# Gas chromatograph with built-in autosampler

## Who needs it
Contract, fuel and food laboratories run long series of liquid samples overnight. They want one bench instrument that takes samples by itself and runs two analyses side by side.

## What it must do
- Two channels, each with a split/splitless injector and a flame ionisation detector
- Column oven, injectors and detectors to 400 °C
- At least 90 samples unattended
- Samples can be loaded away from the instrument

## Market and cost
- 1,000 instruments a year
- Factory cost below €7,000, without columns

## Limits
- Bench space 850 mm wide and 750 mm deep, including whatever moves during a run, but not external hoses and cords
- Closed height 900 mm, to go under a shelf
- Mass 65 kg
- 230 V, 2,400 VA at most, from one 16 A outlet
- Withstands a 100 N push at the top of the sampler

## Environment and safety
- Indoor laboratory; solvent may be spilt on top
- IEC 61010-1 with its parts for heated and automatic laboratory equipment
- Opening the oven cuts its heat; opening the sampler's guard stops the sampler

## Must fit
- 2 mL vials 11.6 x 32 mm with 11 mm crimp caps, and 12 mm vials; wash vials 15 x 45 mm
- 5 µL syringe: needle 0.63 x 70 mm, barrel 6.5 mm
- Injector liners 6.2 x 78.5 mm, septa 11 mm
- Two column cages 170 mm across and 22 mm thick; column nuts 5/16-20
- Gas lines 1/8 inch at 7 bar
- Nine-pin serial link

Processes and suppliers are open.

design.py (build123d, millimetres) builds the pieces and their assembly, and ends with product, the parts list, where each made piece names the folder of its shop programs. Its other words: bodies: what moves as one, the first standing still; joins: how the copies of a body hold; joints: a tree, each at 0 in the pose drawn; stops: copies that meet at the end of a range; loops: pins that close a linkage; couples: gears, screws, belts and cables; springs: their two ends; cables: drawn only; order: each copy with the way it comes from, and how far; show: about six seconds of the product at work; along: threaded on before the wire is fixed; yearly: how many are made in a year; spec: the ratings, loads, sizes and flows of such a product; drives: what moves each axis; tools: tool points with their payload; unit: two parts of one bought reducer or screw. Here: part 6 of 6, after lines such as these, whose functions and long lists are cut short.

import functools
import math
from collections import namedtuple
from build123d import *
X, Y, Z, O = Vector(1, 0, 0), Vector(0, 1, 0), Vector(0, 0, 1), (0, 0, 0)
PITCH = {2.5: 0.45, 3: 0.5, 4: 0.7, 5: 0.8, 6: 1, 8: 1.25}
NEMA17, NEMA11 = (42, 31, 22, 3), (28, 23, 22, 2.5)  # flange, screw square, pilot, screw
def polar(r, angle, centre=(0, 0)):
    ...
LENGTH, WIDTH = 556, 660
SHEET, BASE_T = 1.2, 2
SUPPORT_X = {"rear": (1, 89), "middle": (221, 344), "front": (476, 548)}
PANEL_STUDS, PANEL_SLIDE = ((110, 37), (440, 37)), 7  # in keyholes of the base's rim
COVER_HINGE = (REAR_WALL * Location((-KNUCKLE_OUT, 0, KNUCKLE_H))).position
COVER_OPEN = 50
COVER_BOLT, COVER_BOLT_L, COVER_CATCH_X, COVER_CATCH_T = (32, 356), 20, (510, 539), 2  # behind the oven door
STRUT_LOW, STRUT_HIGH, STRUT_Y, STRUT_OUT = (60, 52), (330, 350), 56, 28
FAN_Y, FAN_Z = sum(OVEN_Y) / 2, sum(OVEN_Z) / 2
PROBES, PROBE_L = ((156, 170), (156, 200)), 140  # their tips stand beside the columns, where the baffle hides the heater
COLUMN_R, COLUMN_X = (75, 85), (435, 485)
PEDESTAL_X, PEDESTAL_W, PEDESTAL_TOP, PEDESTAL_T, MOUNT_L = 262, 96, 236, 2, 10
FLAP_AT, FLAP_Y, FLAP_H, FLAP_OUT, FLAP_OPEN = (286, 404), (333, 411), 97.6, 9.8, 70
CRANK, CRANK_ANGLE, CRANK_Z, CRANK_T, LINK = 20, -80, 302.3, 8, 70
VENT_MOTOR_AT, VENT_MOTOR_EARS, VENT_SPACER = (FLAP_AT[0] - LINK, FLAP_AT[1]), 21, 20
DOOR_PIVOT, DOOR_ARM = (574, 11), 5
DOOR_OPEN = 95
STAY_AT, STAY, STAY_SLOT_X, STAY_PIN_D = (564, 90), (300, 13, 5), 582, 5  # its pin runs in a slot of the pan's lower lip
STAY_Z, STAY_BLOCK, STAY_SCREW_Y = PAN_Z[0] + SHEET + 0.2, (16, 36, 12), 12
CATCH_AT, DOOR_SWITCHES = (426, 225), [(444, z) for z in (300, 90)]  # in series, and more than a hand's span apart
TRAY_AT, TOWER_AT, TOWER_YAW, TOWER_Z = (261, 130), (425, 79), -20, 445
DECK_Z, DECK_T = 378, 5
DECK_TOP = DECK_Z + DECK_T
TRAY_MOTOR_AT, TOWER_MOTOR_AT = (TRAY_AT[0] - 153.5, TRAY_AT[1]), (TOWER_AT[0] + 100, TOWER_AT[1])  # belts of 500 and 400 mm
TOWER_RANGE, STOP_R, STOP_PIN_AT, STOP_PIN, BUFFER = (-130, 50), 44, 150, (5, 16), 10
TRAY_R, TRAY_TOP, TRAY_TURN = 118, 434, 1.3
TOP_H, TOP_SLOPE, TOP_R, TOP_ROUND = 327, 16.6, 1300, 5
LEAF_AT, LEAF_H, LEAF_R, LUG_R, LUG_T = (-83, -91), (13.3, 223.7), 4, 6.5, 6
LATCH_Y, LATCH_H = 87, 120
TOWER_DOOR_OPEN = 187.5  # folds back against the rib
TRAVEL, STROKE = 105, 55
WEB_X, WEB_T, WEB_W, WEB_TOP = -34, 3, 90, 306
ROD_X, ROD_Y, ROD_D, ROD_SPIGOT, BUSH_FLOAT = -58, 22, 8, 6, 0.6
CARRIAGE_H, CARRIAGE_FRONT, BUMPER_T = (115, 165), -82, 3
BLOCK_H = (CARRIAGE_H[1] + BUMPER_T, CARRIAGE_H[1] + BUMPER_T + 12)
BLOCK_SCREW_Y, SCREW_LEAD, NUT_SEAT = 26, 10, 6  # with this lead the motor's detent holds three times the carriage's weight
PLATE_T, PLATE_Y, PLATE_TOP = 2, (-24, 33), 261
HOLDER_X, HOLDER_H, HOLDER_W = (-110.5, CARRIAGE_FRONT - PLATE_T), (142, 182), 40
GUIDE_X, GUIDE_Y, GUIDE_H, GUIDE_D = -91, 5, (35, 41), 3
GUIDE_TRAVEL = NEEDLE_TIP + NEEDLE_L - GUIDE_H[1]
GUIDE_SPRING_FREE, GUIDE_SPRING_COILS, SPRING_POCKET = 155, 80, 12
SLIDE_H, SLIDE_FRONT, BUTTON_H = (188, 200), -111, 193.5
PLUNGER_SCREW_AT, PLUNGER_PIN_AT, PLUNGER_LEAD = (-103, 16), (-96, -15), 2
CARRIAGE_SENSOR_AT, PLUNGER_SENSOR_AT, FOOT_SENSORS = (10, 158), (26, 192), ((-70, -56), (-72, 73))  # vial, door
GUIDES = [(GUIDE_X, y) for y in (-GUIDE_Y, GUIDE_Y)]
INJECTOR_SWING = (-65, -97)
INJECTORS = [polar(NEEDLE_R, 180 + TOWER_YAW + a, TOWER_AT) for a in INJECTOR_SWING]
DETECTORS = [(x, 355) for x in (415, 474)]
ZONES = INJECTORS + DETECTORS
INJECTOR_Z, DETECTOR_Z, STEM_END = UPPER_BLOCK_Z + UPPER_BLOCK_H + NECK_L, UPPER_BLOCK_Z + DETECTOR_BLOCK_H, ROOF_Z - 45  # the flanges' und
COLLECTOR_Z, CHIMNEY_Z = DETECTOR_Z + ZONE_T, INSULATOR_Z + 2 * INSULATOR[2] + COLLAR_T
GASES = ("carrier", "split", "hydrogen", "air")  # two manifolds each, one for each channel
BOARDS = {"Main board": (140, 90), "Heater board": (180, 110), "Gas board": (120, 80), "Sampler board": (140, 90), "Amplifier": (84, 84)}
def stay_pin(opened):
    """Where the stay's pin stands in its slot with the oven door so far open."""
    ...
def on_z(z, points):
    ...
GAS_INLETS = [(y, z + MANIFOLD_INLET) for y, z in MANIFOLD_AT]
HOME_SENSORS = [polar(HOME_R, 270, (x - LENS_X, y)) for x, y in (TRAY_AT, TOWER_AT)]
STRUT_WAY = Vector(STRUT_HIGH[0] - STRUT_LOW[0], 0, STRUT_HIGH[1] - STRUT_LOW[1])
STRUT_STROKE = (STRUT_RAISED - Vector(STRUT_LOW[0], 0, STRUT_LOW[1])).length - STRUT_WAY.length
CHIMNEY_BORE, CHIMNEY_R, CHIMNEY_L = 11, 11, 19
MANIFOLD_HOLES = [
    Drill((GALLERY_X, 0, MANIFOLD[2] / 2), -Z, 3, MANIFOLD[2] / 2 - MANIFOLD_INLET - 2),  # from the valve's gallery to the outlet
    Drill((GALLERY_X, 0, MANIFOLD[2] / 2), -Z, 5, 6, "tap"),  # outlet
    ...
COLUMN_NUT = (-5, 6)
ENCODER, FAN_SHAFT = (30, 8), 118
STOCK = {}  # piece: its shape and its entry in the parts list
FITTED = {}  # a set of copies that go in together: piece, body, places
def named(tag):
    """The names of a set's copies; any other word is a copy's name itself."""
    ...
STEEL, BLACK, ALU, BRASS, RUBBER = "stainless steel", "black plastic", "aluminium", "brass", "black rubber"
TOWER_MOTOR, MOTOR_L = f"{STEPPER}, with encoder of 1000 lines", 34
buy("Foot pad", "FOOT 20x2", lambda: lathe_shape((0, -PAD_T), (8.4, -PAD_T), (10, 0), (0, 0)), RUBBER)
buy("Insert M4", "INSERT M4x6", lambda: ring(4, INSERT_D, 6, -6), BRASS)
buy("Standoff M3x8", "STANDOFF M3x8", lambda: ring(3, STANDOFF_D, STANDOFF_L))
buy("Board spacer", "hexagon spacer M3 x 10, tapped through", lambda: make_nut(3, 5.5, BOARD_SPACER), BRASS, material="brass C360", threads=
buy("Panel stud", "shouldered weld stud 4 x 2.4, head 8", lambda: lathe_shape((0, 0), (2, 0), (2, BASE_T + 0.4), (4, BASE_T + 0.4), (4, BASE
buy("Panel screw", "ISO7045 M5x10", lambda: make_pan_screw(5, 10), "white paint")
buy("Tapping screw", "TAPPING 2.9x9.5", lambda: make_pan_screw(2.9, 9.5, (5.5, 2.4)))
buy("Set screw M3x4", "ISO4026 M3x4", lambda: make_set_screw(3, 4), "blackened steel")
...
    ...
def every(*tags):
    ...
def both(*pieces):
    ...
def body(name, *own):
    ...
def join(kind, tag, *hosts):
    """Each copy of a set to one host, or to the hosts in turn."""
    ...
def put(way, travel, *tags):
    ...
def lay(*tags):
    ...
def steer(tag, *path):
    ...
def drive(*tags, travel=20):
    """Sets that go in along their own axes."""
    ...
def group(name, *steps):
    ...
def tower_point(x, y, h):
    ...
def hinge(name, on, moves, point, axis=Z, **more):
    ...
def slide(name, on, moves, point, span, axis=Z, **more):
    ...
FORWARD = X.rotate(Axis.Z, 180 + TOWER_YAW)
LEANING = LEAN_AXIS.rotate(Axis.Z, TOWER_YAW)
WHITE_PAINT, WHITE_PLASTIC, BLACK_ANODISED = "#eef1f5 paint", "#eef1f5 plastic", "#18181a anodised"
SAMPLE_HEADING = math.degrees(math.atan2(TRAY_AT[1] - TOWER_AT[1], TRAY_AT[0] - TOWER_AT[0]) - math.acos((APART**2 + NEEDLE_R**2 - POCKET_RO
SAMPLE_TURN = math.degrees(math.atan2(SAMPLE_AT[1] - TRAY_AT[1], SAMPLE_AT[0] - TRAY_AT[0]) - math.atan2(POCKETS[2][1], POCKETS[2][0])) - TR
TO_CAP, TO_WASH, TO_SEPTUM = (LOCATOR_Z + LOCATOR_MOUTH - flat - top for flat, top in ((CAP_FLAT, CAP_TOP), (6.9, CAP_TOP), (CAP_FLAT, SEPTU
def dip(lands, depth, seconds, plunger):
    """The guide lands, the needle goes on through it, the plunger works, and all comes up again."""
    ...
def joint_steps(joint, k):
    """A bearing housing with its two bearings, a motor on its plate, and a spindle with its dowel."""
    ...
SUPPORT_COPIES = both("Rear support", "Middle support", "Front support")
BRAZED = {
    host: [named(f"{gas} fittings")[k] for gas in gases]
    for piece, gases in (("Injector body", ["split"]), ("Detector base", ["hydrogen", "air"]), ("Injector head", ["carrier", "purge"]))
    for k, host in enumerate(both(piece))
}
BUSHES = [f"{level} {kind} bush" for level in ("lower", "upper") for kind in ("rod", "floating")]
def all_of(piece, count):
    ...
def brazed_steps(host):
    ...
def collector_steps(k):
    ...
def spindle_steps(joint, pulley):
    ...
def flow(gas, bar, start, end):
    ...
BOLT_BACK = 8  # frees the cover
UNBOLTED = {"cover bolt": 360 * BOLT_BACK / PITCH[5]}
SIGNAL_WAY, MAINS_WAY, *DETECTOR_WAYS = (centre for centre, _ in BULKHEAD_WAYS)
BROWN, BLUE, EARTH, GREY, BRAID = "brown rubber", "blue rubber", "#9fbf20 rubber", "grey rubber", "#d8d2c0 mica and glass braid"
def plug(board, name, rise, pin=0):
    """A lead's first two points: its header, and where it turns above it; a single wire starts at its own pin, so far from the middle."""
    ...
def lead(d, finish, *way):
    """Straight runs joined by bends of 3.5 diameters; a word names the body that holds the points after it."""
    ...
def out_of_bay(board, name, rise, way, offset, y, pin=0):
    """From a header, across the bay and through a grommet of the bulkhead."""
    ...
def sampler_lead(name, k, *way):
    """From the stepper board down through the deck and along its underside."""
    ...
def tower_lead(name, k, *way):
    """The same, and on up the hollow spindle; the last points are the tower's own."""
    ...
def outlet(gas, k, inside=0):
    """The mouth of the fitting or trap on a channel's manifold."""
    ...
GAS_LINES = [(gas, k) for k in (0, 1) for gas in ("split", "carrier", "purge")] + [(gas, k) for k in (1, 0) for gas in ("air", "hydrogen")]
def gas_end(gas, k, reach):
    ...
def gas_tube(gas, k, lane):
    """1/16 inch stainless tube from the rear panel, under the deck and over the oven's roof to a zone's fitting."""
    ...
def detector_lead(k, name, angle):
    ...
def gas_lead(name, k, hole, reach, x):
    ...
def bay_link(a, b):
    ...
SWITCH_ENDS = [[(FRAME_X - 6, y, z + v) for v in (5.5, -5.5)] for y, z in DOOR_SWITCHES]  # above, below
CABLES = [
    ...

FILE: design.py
    lead(2.5, RUBBER, *out_of_bay("Main board", "door switch", 34, SIGNAL_WAY, (4, 5), 436), (110, 444, 352), (SWITCH_ENDS[0][0][0], DOOR_SWITCHES[0][0], 352), SWITCH_ENDS[0][0]),
    lead(2.5, RUBBER, SWITCH_ENDS[0][1], SWITCH_ENDS[1][0]),  # two cores, which put the second switch in series
    # detectors and gas
    *[detector_lead(k, *wire) for k in (0, 1) for wire in (("signal", 135), ("igniter", 270), ("polariser", 45))],
    lead(4, GREY, *out_of_bay("Main board", "gas board", 34, SIGNAL_WAY, (-5, -4), 290), (SIGNAL_WAY[0] - 5, 290, 200), *plug("Gas board 2", "link", 50)[::-1]),
    bay_link(("Gas board 2", "next board", 34), ("Gas board 1", "link", 34)),
    *[gas_lead(name, k, hole, reach, x) for k in range(len(MANIFOLDS)) for name, hole, reach, x in (("valve", MANIFOLD_HOLES[3], 30, 78), ("sensor", MANIFOLD_HOLES[4], 14, 84))],
    *[gas_tube(gas, k, 240 + 3 * n) for n, (gas, k) in enumerate(GAS_LINES)],
    *[lead(0.8, "copper", (x, FAN_Y + math.copysign(COLUMN_R[1], y - FAN_Y), FAN_Z), (x, FAN_Y + math.copysign(COLUMN_R[1] + 8, y - FAN_Y), FAN_Z + 10), (x, FAN_Y + math.copysign(COLUMN_R[1] + 8, y - FAN_Y), FAN_Z + 40), (zone_x, y, 270), (zone_x, y, STEM_END + COLUMN_NUT[0])) for x, (zone_x, y) in zip(COLUMN_X * 2, ZONES)],
    # sampler: a free span at the cover's hinge, and one from the middle of the carriage's travel
    lead(4, GREY, *out_of_bay("Main board", "sampler board", 39, SIGNAL_WAY, (-2, 5), 425), (85, 400, 360), "cover", (14, 345, 394), (14, 345, 424), *plug("Sampler board", "link", 34)[::-1]),
    lead(3, RUBBER, "cover", *plug("Sampler board", "tray motor", 26), (TRAY_MOTOR_AT[0], TRAY_MOTOR_AT[1] + 50, 406), (TRAY_MOTOR_AT[0], TRAY_MOTOR_AT[1] + NEMA17[0] / 2, 406)),
    lead(3, RUBBER, "cover", *plug("Sampler board", "tower motor", 24), (120, 215, 412), (170, 200, DECK_TOP + 6), (300, 190, DECK_TOP + 6), (370, 130, DECK_TOP + 6), (470, 115, DECK_TOP + 6), (485, TOWER_MOTOR_AT[1], 400), (TOWER_MOTOR_AT[0] - NEMA17[0] / 2, TOWER_MOTOR_AT[1], 400)),
    lead(2.5, RUBBER, "cover", *plug("Sampler board", "tower encoder", 22), (160, 230, 412), (176, 205, DECK_TOP + 6), (300, 195, DECK_TOP + 6), (372, 135, DECK_TOP + 6), (474, 120, DECK_TOP + 6), *on_z(DECK_Z + MOTOR_L + ENCODER[1] / 2, [polar(r, 135, TOWER_MOTOR_AT) for r in (42, ENCODER[0] / 2)])),
    sampler_lead("tray sensor", 8, (None, 100, DECK_Z - 8), (230, HOME_SENSORS[0][1], DECK_Z - 3), (HOME_SENSORS[0][0] - 6, HOME_SENSORS[0][1], DECK_Z - 3)),
    sampler_lead("tower sensor", 0, (None, 95, DECK_Z - 8), (280, 78, DECK_Z - 8), (362, 78, DECK_Z - 8), (372, HOME_SENSORS[1][1], DECK_Z - 3), (HOME_SENSORS[1][0] - 6, HOME_SENSORS[1][1], DECK_Z - 3)),
    tower_lead("vial sensor", 4, 60, (4, -64, 60), (-20, -64, 28), (-40, -60, 12), (FOOT_SENSORS[0][0] + 9, FOOT_SENSORS[0][1] - 2, 10)),
    tower_lead("door sensor", 2, 60, (4, 64, 60), (-20, 66, 28), (-42, 70, 12), (FOOT_SENSORS[1][0] + 9, FOOT_SENSORS[1][1], 10)),
    tower_lead("carriage sensor", 3, 68, (WEB_X - 5, 0, 68), (WEB_X - 5, CARRIAGE_SENSOR_AT[0], 100), (WEB_X - 3, CARRIAGE_SENSOR_AT[0], CARRIAGE_SENSOR_AT[1] - 6)),
    tower_lead("carriage motor", 5, 260, (ROD_X, -4, 260), (ROD_X, -4, BLOCK_H[1] + MOTOR_L)),
    tower_lead("plunger motor", 6, 262, (-48, 3, 262), (-48, 42, 250), (-48, 42, 215), "carriage", (-100, 50, PLATE_TOP + 12), (-100, PLUNGER_SCREW_AT[1] + NEMA11[0] / 2, PLATE_TOP + 12)),
    tower_lead("plunger sensor", 1, 258, (-44, 4, 258), (-44, 48, 240), (-44, 48, 145), "carriage", (-87, 52, PLUNGER_SENSOR_AT[1] + 11), (-87, PLUNGER_SENSOR_AT[0] + 3.5, PLUNGER_SENSOR_AT[1])),
]

product = {
    "name": "Gas chromatograph with autosampler",
    "yearly": 1000,

    "pieces": {
        **made("steel DC01", "black paint", "Base pan"),
        **made("steel DC01", "dark grey paint", "Notch guard"),
        **made("mild steel S235", "black paint", "Rear support", "Middle support", "Front support"),
        **made("steel DC01", WHITE_PAINT, "Left panel", "Right panel"),
        **made("galvanised steel DX51D", "zinc steel", "Rear panel", "Bulkhead", "Bay lid", "Amplifier can", "Casing side", "Casing back", "Oven roof", "Door pan", "Pedestal", "Exhaust duct", "Duct divider", "Strut bracket", "Cover catch"),
        **made("stainless steel 430", STEEL, "Front frame"),  # magnetic for the catch, and free of zinc where the liner is welded on
        **made("stainless steel 304", STEEL, "Rear bracket", "Liner floor", "Liner roof", "Liner back", "Intake pan", "Intake sleeve", "Exhaust sleeve", "Door plate", "Nut plate", "Baffle", "Column hanger", "Impeller", "Impeller hub", "Flap", "Flap shaft", "Link", "Needle guide rod", "Guide spring"),
        **made("stainless steel 303", STEEL, "Deck pin", "Tray spindle", "Tower spindle", "Bearing spacer", "Vial locator"),
        **made("stainless steel 316", STEEL, "Injector body", "Injector head", "Septum nut", "Detector base", "Collector", "Collector tube", "Chimney"),
        **made("hardened shaft steel", "chrome", "Guide rod"),
        **made("PC-ABS V0", WHITE_PLASTIC, "Top cover", "Hatch", "Door fascia", "Bezel"),
        **made("PC-ABS V0", WHITE_PLASTIC, "Tower shell", inside="dark grey paint"),  # conductive shielding
        **made("ABS", WHITE_PLASTIC, "Blank"),
        **made("PC", "#16222b plastic", "Tower door"),
        **made("PP-GF30", BLACK, "Platter", "Vial ring", "Ring floor", "Tray centre"),
        **made("acetal (POM)", "white plastic", "Plunger slide"),  # natural, so that its sensor sees it
        **made("aluminium 6061-T6", WHITE_PAINT, "Left knuckle", "Right knuckle"),
        **made("aluminium 6063-T6", WHITE_PAINT, "Rear rail", "Rail bracket"),
        **made("aluminium 6063-T6", BLACK_ANODISED, "Hinge leaf"),
        **made("aluminium 6061-T6", BLACK_ANODISED, "Hinge post", "Door bracket", "Rod block", "Carriage", "Syringe holder", "Needle guide"),
        **made("aluminium 6061-T6", ALU, "Cleat", "Door leaf", "Crank", "Heater block", "Upper block", "Detector block", "Manifold", "Deck", "Bearing housing", "Motor plate", "Tower foot", "Frame block", "Door stay", "Stay block"),
        **made("aluminium 5052-H32", BLACK_ANODISED, "Tower frame", "Syringe plate"),
        **made("aluminium 5052-H32", ALU, "Detector guard"),
        **made("FR4", "green plastic", *BOARDS),
        **{piece: entry for piece, (_, entry) in STOCK.items()},
    },
    "bodies": {
        "frame": ["Base pan-1"],
        "oven door": body("oven door", "Door fascia-1", "Door pan-1", "Door plate-1", *both("Door leaf")),
        "door stay": body("door stay", "Door stay-1"),
        "cover": body("cover", "Top cover-1", "Hatch-1", "Left knuckle-1", "Right knuckle-1", "Rear rail-1", "Deck-1", "Strut bracket-2", "Cover catch-1", "Sampler board-1", *both("Rail bracket", "Bearing housing", "Motor plate")),
        "tray": body("tray", "Tray spindle-1", "Bearing spacer-1", "Platter-1", "Tray centre-1", *both("Vial ring", "Ring floor")),
        "tower": body("tower", "Tower spindle-1", "Bearing spacer-2", "Tower foot-1", "Tower frame-1", "Rod block-1", "Tower shell-1", *both("Guide rod", "Frame block")),
        "tower door": body("tower door", "Tower door-1", "Hinge leaf-1"),
        "carriage": body("carriage", "Carriage-1", "Syringe plate-1", "Syringe holder-1"),
        "plunger": body("plunger", "Plunger slide-1"),
        "needle guide": ["Needle guide-1", "Vial locator-1", *both("Needle guide rod", "Guide spring")],
        "fan": body("fan", "Impeller-1", "Impeller hub-1"),
        "vent crank": body("vent crank", "Crank-1"),
        "link": ["Link-1"],
        "flap": body("flap", *both("Flap"), "Flap shaft-1", "Crank-2"),
        **{name: body(name) for name in ("tray motor", "tower motor", "carriage screw", "plunger screw", "strut tube", "strut rod", "cover bolt")},
    },
    # Set screws outside the oven, the plunger nut, the needle guide's rods and the screws of tower and tray go in with thread locker; no join lists it
    "joins": [
        *join("glue", "foot pads", *SUPPORT_COPIES), *join("stake", "support rivets", *[f"{which.title()} support-{k}" for which in SUPPORT_X for _ in range(2) for k in (1, 2)]),
        ["Blank-1", "Left panel-1", "snap"], *join("snap", "door pull", "Door fascia-1"),
        *join("weld", "left studs", "Left panel-1"), *join("weld", "right studs", "Right panel-1"),  # stud welds, before the powder coat
        *[[fitting, host, "braze"] for host, fittings in BRAZED.items() for fitting in fittings],  # nickel braze
        *join("press", "base nuts", "Base pan-1"), *join("press", "cover nut", "Front frame-1"), *join("press", "plate nut", "Syringe plate-1"),
        *[pair for end, panel in (("rear", "Rear panel-1"), ("front", "Front frame-1")) for side in ("left", "right") for pair in join("press", f"{end} {side} nut", panel)],
        *[[a, b, "weld"] for a, b in (("Liner floor-1", "Liner roof-1"), ("Liner back-1", "Liner floor-1"), ("Liner back-1", "Liner roof-1"), ("Liner floor-1", "Front frame-1"), ("Liner roof-1", "Front frame-1"))],  # spot welds
        *[[a, b, "weld"] for a, b in (("Column hanger-1", "Baffle-1"), ("Impeller-1", "Impeller hub-1"), ("Flap-1", "Flap shaft-1"), ("Flap-2", "Flap shaft-1"))],  # TIG
        *[[a, b, "weld"] for a, b in (("Intake sleeve-1", "Intake pan-1"), ("Intake pan-1", "Liner back-1"), ("Exhaust sleeve-1", "Liner back-1"))],  # TIG, stitched
        *join("press", "rear lid nuts", "Rear panel-1"), *join("press", "front lid nuts", "Front frame-1"), *join("press", "can nuts", "Bulkhead-1"), *join("press", "shield nuts", "Oven roof-1"),
        *join("press", "probe nuts", "Casing back-1"), *join("press", "duct nuts", "Exhaust duct-1"), *join("press", "pad nuts", "Door pan-1"),
        *join("press", "bay standoffs", "Bulkhead-1"), *join("press", "gas standoffs", "Base pan-1"), *join("press", "earth stud", "Base pan-1"),
        *join("press", "cover inserts", "Top cover-1"), *join("press", "fascia inserts", "Door fascia-1"), *join("press", "bezel inserts", "Bezel-1"), *join("press", "shell inserts", "Tower shell-1"),
        *join("press", "lower flap bush", "Base pan-1"), *join("press", "upper flap bush", "Exhaust duct-1"),
        *join("glue", "flap seals", *both("Flap")), *join("glue", "door seal", "Door plate-1"),  # silicate cement
        *join("rests", "columns", "Column hanger-1"), *join("rests", "duct slab", "Base pan-1"),
        *join("rests", "injector cartridges", *all_of("Heater block", 4)[:2]), *join("rests", "detector cartridges", *all_of("Heater block", 4)[2:]),
        *join("rests", "injector sleeves", "Oven roof-1"), *join("rests", "detector sleeves", "Oven roof-1"), *join("rests", "detector caps", *both("Detector block")),
        *join("press", "liner seals", "liners"),  # the O-ring grips the liner
        *join("snap", "mains switch", "Rear panel-1"),
        *join("press", "door pins", *both("Door bracket")), *join("press", "stay pin", "Stay block-1"),
        *join("press", "left hinge pin", "Hinge post-1"), *join("press", "right hinge pin", "Hinge post-2"),
        ["Hatch-1", "Top cover-1", "rests"],
        *[pair for k, joint in enumerate(SPINDLES, 1) for pair in join("press", f"{joint} upper outer ring", f"Bearing housing-{k}") + join("press", f"{joint} dowel", f"{joint.title()} spindle-1")],
        *join("press", "stop pin", "tower pulley"),
        *[[piece, "Platter-1", "rests"] for piece in (*both("Ring floor"), "Tray centre-1")], *join("rests", "sample vials", "Ring floor-2"), *join("rests", "wash vials", "Tray centre-1"),
        *join("press", "wash septa", "wash vials"),
        *[[rod, "Tower foot-1", "press"] for rod in both("Guide rod")], *join("press", "lower bumpers", *both("Guide rod")), *join("press", "upper bumpers", *both("Guide rod")),
        *[pair for bush in BUSHES for pair in join("press", bush, "Carriage-1")],
        *join("press", "guide pin", "Syringe holder-1"), *join("press", "pin bumper", "guide pin"), ["Vial locator-1", "Needle guide-1", "press"],
        *join("press", "lower door pin", "Tower shell-1"), *join("press", "upper door pin", "Tower shell-1"),
        *join("glue", "shell magnet", "Tower shell-1"), *join("glue", "door magnet", "Tower door-1"), *join("glue", "flag magnet", "Tower door-1"), ["Hinge leaf-1", "Tower door-1", "glue"],
    ],
    "joints": [
        {**hinge("cover bolt", "frame", "cover bolt", (LENGTH, *COVER_BOLT), X, range=[0, 360 * COVER_BOLT_L / PITCH[5]], after={"oven door": 90}, comes_out=True), "type": "screw", "pitch": PITCH[5]},
        hinge("cover", "frame", "cover", (COVER_HINGE.X, WIDTH / 2, COVER_HINGE.Z), -Y, range=[0, COVER_OPEN], after=UNBOLTED, holds_by=every("strut tube", "strut rod")),
        hinge("strut swing", "frame", "strut tube", STRUT_PLACE.position, -Y),
        slide("strut", "strut tube", "strut rod", STRUT_PLACE.position, [0, STRUT_STROKE], STRUT_WAY.normalized(), after=UNBOLTED, holds_by=every("strut tube", "strut rod")),
        hinge("oven door", "frame", "oven door", (*DOOR_PIVOT, FAN_Z), -Z, range=[0, DOOR_OPEN]),
        hinge("door stay", "frame", "door stay", (*STAY_AT, STAY_Z)),
        hinge("tray", "cover", "tray", (*TRAY_AT, DECK_Z)),
        hinge("tray motor", "cover", "tray motor", (*TRAY_MOTOR_AT, DECK_Z)),
        hinge("tower", "cover", "tower", (*TOWER_AT, DECK_Z), range=list(TOWER_RANGE)),
        hinge("tower motor", "cover", "tower motor", (*TOWER_MOTOR_AT, DECK_Z)),
        hinge("tower door", "tower", "tower door", tower_point(*LEAF_AT, LATCH_H), range=[0, TOWER_DOOR_OPEN]),
        slide("carriage", "tower", "carriage", tower_point(ROD_X, 0, CARRIAGE_H[0]), [-TRAVEL, 0], after={"tower": INJECTOR_SWING[0], "needle guide": TRAVEL - TO_SEPTUM}),
        hinge("carriage screw", "tower", "carriage screw", tower_point(ROD_X, 0, BLOCK_H[1])),
        slide("plunger", "carriage", "plunger", tower_point(*PLUNGER_PIN_AT, SLIDE_H[0]), [0, STROKE]),
        hinge("plunger screw", "carriage", "plunger screw", tower_point(*PLUNGER_SCREW_AT, PLATE_TOP)),
        slide("needle guide", "carriage", "needle guide", tower_point(GUIDE_X, 0, HOLDER_H[0]), [0, GUIDE_TRAVEL]),
        hinge("fan", "frame", "fan", (PEDESTAL_X, FAN_Y, FAN_Z), X),
        hinge("vent", "frame", "vent crank", (*VENT_MOTOR_AT, CRANK_Z), -Z, range=[0, FLAP_OPEN]),
        hinge("link", "vent crank", "link", CRANK_PINS[0]),
        hinge("flap", "frame", "flap", (*FLAP_AT, CRANK_Z), -Z),
    ],

    "loops": [
        {"between": ["oven door", "door stay"], "type": "slot", "at": [*stay_pin(0), STAY_Z], "axis": list(Z), "along": list(Y)},
        {"between": ["link", "flap"], "at": list(CRANK_PINS[1]), "axis": list(Z)},
        {"between": ["strut rod", "cover"], "at": [STRUT_HIGH[0], STRUT_PLACE.position.Y, STRUT_HIGH[1]], "axis": list(Y)},
    ],
    "stops": [
        {"joint": joint, "at": value, "between": pair}
        for joint, value, pair in (
            ("cover", 0, ["Deck-1", "Deck pin-2"]), ("cover", COVER_OPEN, every("strut rod", "strut tube")),
            ("oven door", 0, ["Door catch-1", "Front frame-1"]), ("oven door", DOOR_OPEN, every("stay screw", "Door pan-1")),
            *[("tower", end, every("stop pin", buffer)) for end, buffer in zip(TOWER_RANGE, named("buffers"))],
            ("tower door", 0, every("door magnet", "shell magnet")), ("tower door", TOWER_DOOR_OPEN, ["Tower door-1", "Tower shell-1"]),
            ("carriage", 0, ["Carriage-1", named("upper bumpers")[0]]), ("carriage", -TRAVEL, ["Carriage-1", named("lower bumpers")[0]]),
            ("plunger", 0, every("plunger", "syringe")), ("plunger", STROKE, every("Plunger slide-1", "pin bumper")),
            ("needle guide", 0, ["Needle guide rod-1", "Syringe holder-1"]), ("needle guide", GUIDE_TRAVEL, ["Vial locator-1", "Syringe-1"]),
        )
    ],
    "couples": [
        *[{"follows": f"{joint} motor", "drive": joint, "between": every(f"{joint} pinion", f"{joint} pulley"), "belt": named(f"{joint} belt")[0]} for joint in ("tray", "tower")],
        {"follows": "carriage screw", "drive": "carriage", "ratio": -360 / SCREW_LEAD, "between": every("carriage screw", "carriage nut"), "unit": True},
        {"follows": "plunger screw", "drive": "plunger", "ratio": -360 / PLUNGER_LEAD, "between": every("plunger screw", "plunger nut"), "unit": True},
    ],
    "springs": [{"copy": f"Guide spring-{k}", "from": ["carriage", tower_point(x, y, HOLDER_H[0] + SPRING_POCKET)], "to": ["needle guide", tower_point(x, y, GUIDE_H[1])]} for k, (x, y) in enumerate(GUIDES, 1)],
    "drives": [
        {"joint": "tray", "by": every("tray stator", "tray rotor"), "rated": 1.2, "peak": 2, "speed": 90},
        {"joint": "tower", "by": every("tower stator", "tower rotor"), "rated": 1.5, "peak": 2, "speed": 90},
        {"joint": "carriage", "by": every("carriage stator", "carriage screw"), "rated": 30, "peak": 80, "speed": 250},
        {"joint": "plunger", "by": every("plunger stator", "plunger screw"), "rated": 15, "peak": 40, "speed": 60},
        {"joint": "fan", "by": every("fan stator", "fan rotor"), "rated": 0.15, "peak": 0.25, "speed": 8400},
        {"joint": "vent", "by": every("vent stator", "vent rotor"), "rated": 0.3, "peak": 0.5, "speed": 25},
    ],
    "tools": [{"on": "Syringe-1", "at": list(NEEDLE.position), "payload_kg": 0.015}, {"on": "Platter-1", "at": [*TRAY_AT, TRAY_TOP], "payload_kg": 0.5}],
    "cables": CABLES,
    "order": [
        group("base",
              lay("Base pan-1"), put(-Z, 12, "gas standoffs"), *drive("base nuts"), put(-Z, 10, *SUPPORT_COPIES), *drive("support rivets"), put(-Z, 5, "foot pads"),
              put(Z, 10, "Strut bracket-1"), *drive("lower strut bracket screws"), put(-Z, 15, "earth stud"), *drive("earth lug", "lock washer", "earth nut"), put(Z, 20, *both("Gas board"), "fan capacitor"), *drive("gas board screws", "capacitor screws")),
        put(Z, 20, "@base"),
        group("bulkhead", lay("Bulkhead-1"), put(-Y, 12, "bay standoffs"), *drive("can nuts", "bulkhead grommets", "detector grommets"), put(Y, 20, "Main board-1", "Heater board-1", *both("Amplifier")), *drive("bay board screws")),
        put(Z, 40, "@bulkhead"), *drive("bulkhead floor rivets"), put(Z, 60, "floor slab"),
        group("intake", lay("Intake pan-1"), put(-X, 20, "Intake sleeve-1")),
        group("oven",
              lay("Liner back-1"), put(X, 20, "baffle spacers"), *drive("baffle spacer screws"), put(-X, 20, "Exhaust sleeve-1", "@intake"),
              put(-Z, 30, "Liner floor-1"), put(Z, 270, "Liner roof-1"), put(X, 40, "Front frame-1"), *drive("front left nut", "front right nut", "front lid nuts", "cover nut"), *drive("cover bolt", travel=24),
              put(X, 30, *both("Door bracket")), *drive("door bracket screws"), put(Z, 25, "door pins"), put(Z, 15, "door washers"), put(-X, 20, "door switches"), *drive("switch nuts", "screen grommet")),
        put(Z, 360, "@oven"), *drive("front rivets", "bulkhead front rivets"), put(X, 20, "Stay block-1"), *drive("stay block screws"), put(Z, 25, "stay pin"),
        *[steer(slab, Y * side, X * -15, Z * 360) for slab, side in zip(named("side slabs"), (-3, 3))], steer("roof slab", Z * 2, X * -15, Z * 70), steer("rear slab", X * -60, Z * 360), put(-X, 30, "intake slab"),
        put(Z, 360, *both("Casing side")), *drive("casing floor rivets"),
        group("casing back", lay("Casing back-1"), *drive("probe nuts")),
        steer("@casing back", X * -30, Z * 360), *drive("casing back rivets", "lower flap bush"), put(-X, PROBE_L + 10, "oven sensor", "oven cut-out"),
        *map(brazed_steps, BRAZED), collector_steps(1), collector_steps(2),
        group("injectors",
              lay("Oven roof-1"), *drive("shield nuts"), put(Z, 10, *both("Deck pin")), *drive("deck pin nuts"), put(Z, 10, "upper mica"), put(Z, 10, *both("Upper block", "Detector block")),
              put(Z, 45, "injector sleeves", "detector sleeves"), put(Z, 15, "lower neck mica"), put(Z, 10, "upper neck mica"),
              *[put(Z, 100, f"@{host.lower()}") for host in both("Injector body", "Detector base")], put(-Z, 50, "lower mica"), put(-Z, 50, *all_of("Heater block", 4)), put(-Z, 30, *all_of("Nut plate", 4)),
              *drive("injector springs", "detector springs"), *drive("injector screws", "detector screws", "injector cartridges", "detector cartridges", travel=90),
              put(Z, 90, "liners"), put(Z, 10, "liner seals"), put(Z, 60, "jets"), *[put(Z, 15, f"@{name}") for k in (1, 2) for name in (f"injector head-{k}", f"collector {k}")],
              *drive("injector head screws", "detector head screws", travel=12), put(Z, 10, "septa"), put(Z, 12, *both("Septum nut")),
              put(Z, 60, "detector caps"), *drive("signal probes", "polarisers", travel=28), *drive("igniters", travel=12), put(Z, 80, "Detector guard-1"), *drive("shield screws")),
        put(Z, 90, "@injectors"), *drive("roof rivets"),
        group("fan motor", lay("fan stator", "fan rotor"), *drive("motor mounts"), put(X, 125, "Pedestal-1"), *drive("mount screws")),
        steer("@fan motor", X * -73, Z * 340), *drive("pedestal screws"),
        group("impeller", lay("Impeller-1"), put(X, 10, "Impeller hub-1")),
        put(X, 230, "@impeller"), *drive("hub set screw", travel=8),
        group("baffle", lay("Baffle-1"), put(X, 10, "Column hanger-1"), put(-X, 10, "oven heater"), *drive("heater screws")),
        put(X, 280, "@baffle"), *drive("baffle screws"), *[put(X, 150, name) for name in named("columns")], steer("ferrules", Z * -8, X * 200), steer("column nuts", Z * -12, X * 200),
        group("flap", lay("Duct divider-1"), put(X, 30, "Flap-1"), put(Z, 300, "Flap shaft-1"), put(Z, 120, "Flap-2"), put(X, 5, "flap seals")),
        group("duct", lay("Exhaust duct-1"), *drive("duct nuts", "upper flap bush"), steer("@flap", Z * -15, Y * 130), *drive("divider rivets"), put(Z, 10, "vent spacers")),
        steer("@duct", Z * 26, X * -10, Y * 2, Z * 340), *drive("duct rivets"), steer("duct slab", Z * 24, X * -300), put(Z, 50, "Crank-2"), *drive("flap set screw", travel=8),
        group("vent motor", lay("vent stator", "vent rotor"), put(-Z, 15, "Crank-1"), *drive("vent crank set screw")),
        put(Z, 50, "@vent motor"), *drive("vent motor screws"), put(-Y, 30, "Link-1"), *drive("vent crank pin", "flap pin", travel=8),
        put(-Y, 20, "vent sensor"), *drive("vent sensor screw"),
        group("rear panel",
              lay("Rear panel-1"), *drive("rear left nut", "rear right nut", "rear lid nuts"), put(-X, 20, "Cleat-1", *both("Hinge post")), *drive("cleat screws", "post screws"), put(-Y, 20, "Rear bracket-1"), *drive("bracket washers", "bracket screws"), put(X, 40, "Notch guard-1"), *drive("guard rivets"),
              put(X, 25, "purge vents", *all_of("Manifold", len(MANIFOLDS))), *drive("purge vent nuts", "manifold screws", "outlet fittings", "split traps", "gas inlets", "valves", "pressure sensors", "port plugs", "head pressure sensors", "bay fan", "bay fan screws", "serial socket", "serial screws", "gland", "gland nut"), *drive("mains switch", travel=25)),
        put(-X, 130, "@rear panel"), *drive("rear rivets", "bulkhead rear rivets"),
        group("bezel", lay("Bezel-1"), *drive("bezel inserts"), put(-X, 80, "touchscreen"), *drive("screen screws"), put(-X, 20, "bezel spacers")),
        put(X, 20, "@bezel"), *drive("bezel screws", travel=40),
        group("can", lay("Amplifier can-1"), *drive("can grommets")),
        steer("@can", Y * 60, X * -40, Z * 140), steer("can screws", Y * 60, X * -40, Z * 140),
        put(Z, 360, "supply", "transformer", "mains filter", "oven relay"), *drive("supply screws"), put(Z, 20, "Bay lid-1"), *drive("lid screws"),
        group("fascia", lay("Door fascia-1"), *drive("fascia inserts"), put(-X, 20, "fascia spacers"), put(X, 30, "door pull")),
        group("oven door",
              lay("Door pan-1"), *drive("pad nuts"), put(-X, 40, "door catch", *both("Door leaf")), *drive("door leaf screws"), put(-X, 40, "Door stay-1"), *drive("stay screw"), put(X, 50, "@fascia"), *drive("fascia screws"),
              put(-X, 50, "door pad"), put(-X, 50, "door spacers"), put(-X, 20, "Door plate-1"), put(-X, 10, "door seal"), *drive("pad washers"), *drive("pad screws", travel=50)),
        steer("@oven door", Z * 9, X * 60),
        *joint_steps("tray", 1), *joint_steps("tower", 2),
        group("sampler board", lay("Sampler board-1"), put(-Z, 10, "board spacers"), *drive("sampler board screws")),
        group("tower pulley", lay("tower pulley"), *drive("stop pin")),
        group("deck",
              lay("Deck-1"), *drive("deck grommet"), put(Z, 15, "@tray bearings", "@tower bearings"), *drive("housing screws"),
              *drive("tray sensor", "tray sensor screw", "tower sensor", "tower sensor screw", "buffers"),
              put(-Z, 10, "Strut bracket-2"), *drive("upper strut bracket screws"), put(Z, 20, "@sampler board"), *drive("board spacer screws"),
              put(-Z, 50, "@tray drive"), put(-Z, 50, "@tower drive"), *drive("motor plate screws"), *spindle_steps("tray", "tray pulley"), *spindle_steps("tower", "@tower pulley")),
        group("rail", lay("Rear rail-1"), put(-Y, 50, "Rail bracket-1"), put(Y, 50, "Rail bracket-2")),
        group("cover",
              lay("Top cover-1"), *drive("cover inserts"), put(-Z, 50, "deck spacers"), put(-X, 10, "Left knuckle-1", "Right knuckle-1", "@rail"), *drive("knuckle screws", "rail screws", travel=12),
              put(-Z, 90, "@deck"), *drive("deck washers", "deck screws")),
        put(Z, 120, "@cover"), put(Y, 40, "left hinge pin"), put(-Y, 40, "right hinge pin"), steer("Cover catch-1", X * -BOLT_BACK, Z * -12, X * -25, Y * -60), steer("cover catch screws", Z * -20, X * -30, Y * -70),
        {"put": every("strut tube", "strut rod"), "path": [[0, 0, 6], [0, -70, 0]]}, *drive("lower strut screw", "upper strut screw", travel=60), steer("lower strut nut", Y * 8, X * 35, Y * -90), steer("upper strut nut", Y * 8, X * -40, Y * -90),
        *[group(f"rack {k}", lay(f"Vial ring-{k}"), put(-Z, 10, f"Ring floor-{k}"), *drive(f"rack {k} screws")) for k in (1, 2)],
        put(Z, 50, "Platter-1"), *drive("platter washers", "platter screws"), put(Z, 50, "@rack 1"), put(Z, 50, "@rack 2"), put(Z, 60, "Tray centre-1"), put(Z, 60, "sample vials", "wash vials"), put(Z, 5, "wash septa"), put(Z, 20, "Hatch-1"),
        group("slide", lay("Plunger slide-1"), *drive("plunger nut")),
        group("needle guide", lay("Needle guide-1"), put(-Z, 10, "Vial locator-1")),
        group("syringe holder",
              lay("Syringe holder-1"), put(Z, 15, "guide pin"), put(Z, 80, "@slide"), put(Z, 10, "pin bumper"), put(FORWARD, 20, "syringe", "plunger"), *drive("thumbscrew"),
              put(Z, 240, *both("Needle guide rod")), put(-Z, 125, *both("Guide spring")), put(-Z, 15, "@needle guide")),
        group("plunger drive", lay("Syringe plate-1"), *drive("plate nut"), put(Z, 85, "plunger stator", "plunger screw"), *drive("plunger motor screws", "plunger sensor", "plunger sensor screw", travel=8)),
        group("carriage",
              lay("Carriage-1"), put(-Z, 15, *BUSHES[:2]), put(Z, 15, *BUSHES[2:]), *drive("carriage nut", "nut screws"), put(FORWARD, 10, "@plunger drive"), *drive("plate screws", travel=10),
              steer("@syringe holder", Z * -20, FORWARD * 50), *drive("holder screws", travel=40)),
        group("carriage drive", lay("Rod block-1"), put(Z, 150, "carriage stator", "carriage screw"), *drive("carriage motor screws")),
        group("foot", lay("Tower foot-1"), put(Z, 10, *both("Guide rod")), put(Z, 180, "lower bumpers"), put(Z, 10, "vial sensor", "door sensor"), *drive("vial sensor screw", "door sensor screw")),
        put(Z, 20, "@foot"), *drive("foot screws"),
        put(Z, 180, "@carriage"), put(Z, 110, "upper bumpers"), put(Z, 240, "@carriage drive"), *[put(place.z_axis.direction, 10, name) for place, name in zip(FITTED["rod set screws"][2], named("rod set screws"))],
        group("tower frame", lay("Tower frame-1"), *drive("carriage sensor", "carriage sensor screw")),
        steer("@tower frame", FORWARD * -8, Z * 5, FORWARD * -60), put(-FORWARD, 50, *both("Frame block")), *drive("frame bolts", travel=50), *drive("near flange screws", "far flange screws", "block screws"),
        group("shell", lay("Tower shell-1"), *drive("shell inserts", "shell magnet", travel=8)),
        put(LEANING, 330, "@shell"), steer("shell screws", LEANING * -14, FORWARD * 150),
        group("tower door", lay("Tower door-1"), put(-FORWARD, 10, "Hinge leaf-1"), *drive("door magnet", "flag magnet", travel=5)),
        put(FORWARD, 80, "@tower door"), put(-Z, 16, "lower door pin"), put(Z, 16, "upper door pin"),
        group("left panel", lay("Left panel-1"), *drive("left studs"), put(-Y, 10, "Blank-1")),
        group("right panel", lay("Right panel-1"), *drive("right studs")),
        steer("@left panel", X * PANEL_SLIDE, Y * -20), steer("@right panel", X * PANEL_SLIDE, Y * 20), *drive("left panel washers", "right panel washers", "left panel screws", "right panel screws"),
    ],
    "show": [
        *dip(TO_WASH, 67, 0.2, (30, 0)),
        {"move": {"tray": SAMPLE_TURN, "tower": SAMPLE_HEADING - 180 - TOWER_YAW, "fan": 1080}, "seconds": 1},
        *dip(TO_CAP, 61, 0.2, (30,)),
        {"move": {"tower": INJECTOR_SWING[1], "fan": 2160}, "seconds": 0.8},
        *dip(TO_SEPTUM, TRAVEL, 0.25, (0,)),
        {"move": {"tower": 0, "tray": 0, "vent": 30, "fan": 3600}, "seconds": 1.2},
    ],
    "spec": {
        "grams": 53500,  # an estimate: 49 kg for the cabinet and 4.5 kg for the sampler
        "size": [None, WIDTH, None], "volts": 230, "watts": 2400, "hot": {"Oven heater-1": 650, **dict.fromkeys(every("injector cartridges", "detector cartridges"), 450)},
        "loads": [{"on": "Tower shell-1", "newtons": 100, "way": list(FORWARD), "at": tower_point(0, 0, TOP_H)}],
        "flows": [
            *[flow("helium" if gas in GASES[:2] else gas, 7, (SHEET - 19, *GAS_INLETS[2 * k]), outlet(gas, 0, 1)) for k, gas in enumerate(GASES)],
            *[flow("helium", 7, gas_end("carrier", 0, 11), end) for end in ((*INJECTORS[0], STEM_END + 6), gas_end("split", 0, 11), gas_end("purge", 0, 11))],
            *[flow(gas, 1, gas_end(gas, 0, 11), (*DETECTORS[0], COLLECTOR_Z + CHIMNEY_Z + CHIMNEY_L - 1)) for gas in GASES[2:]],
        ],
    },
}
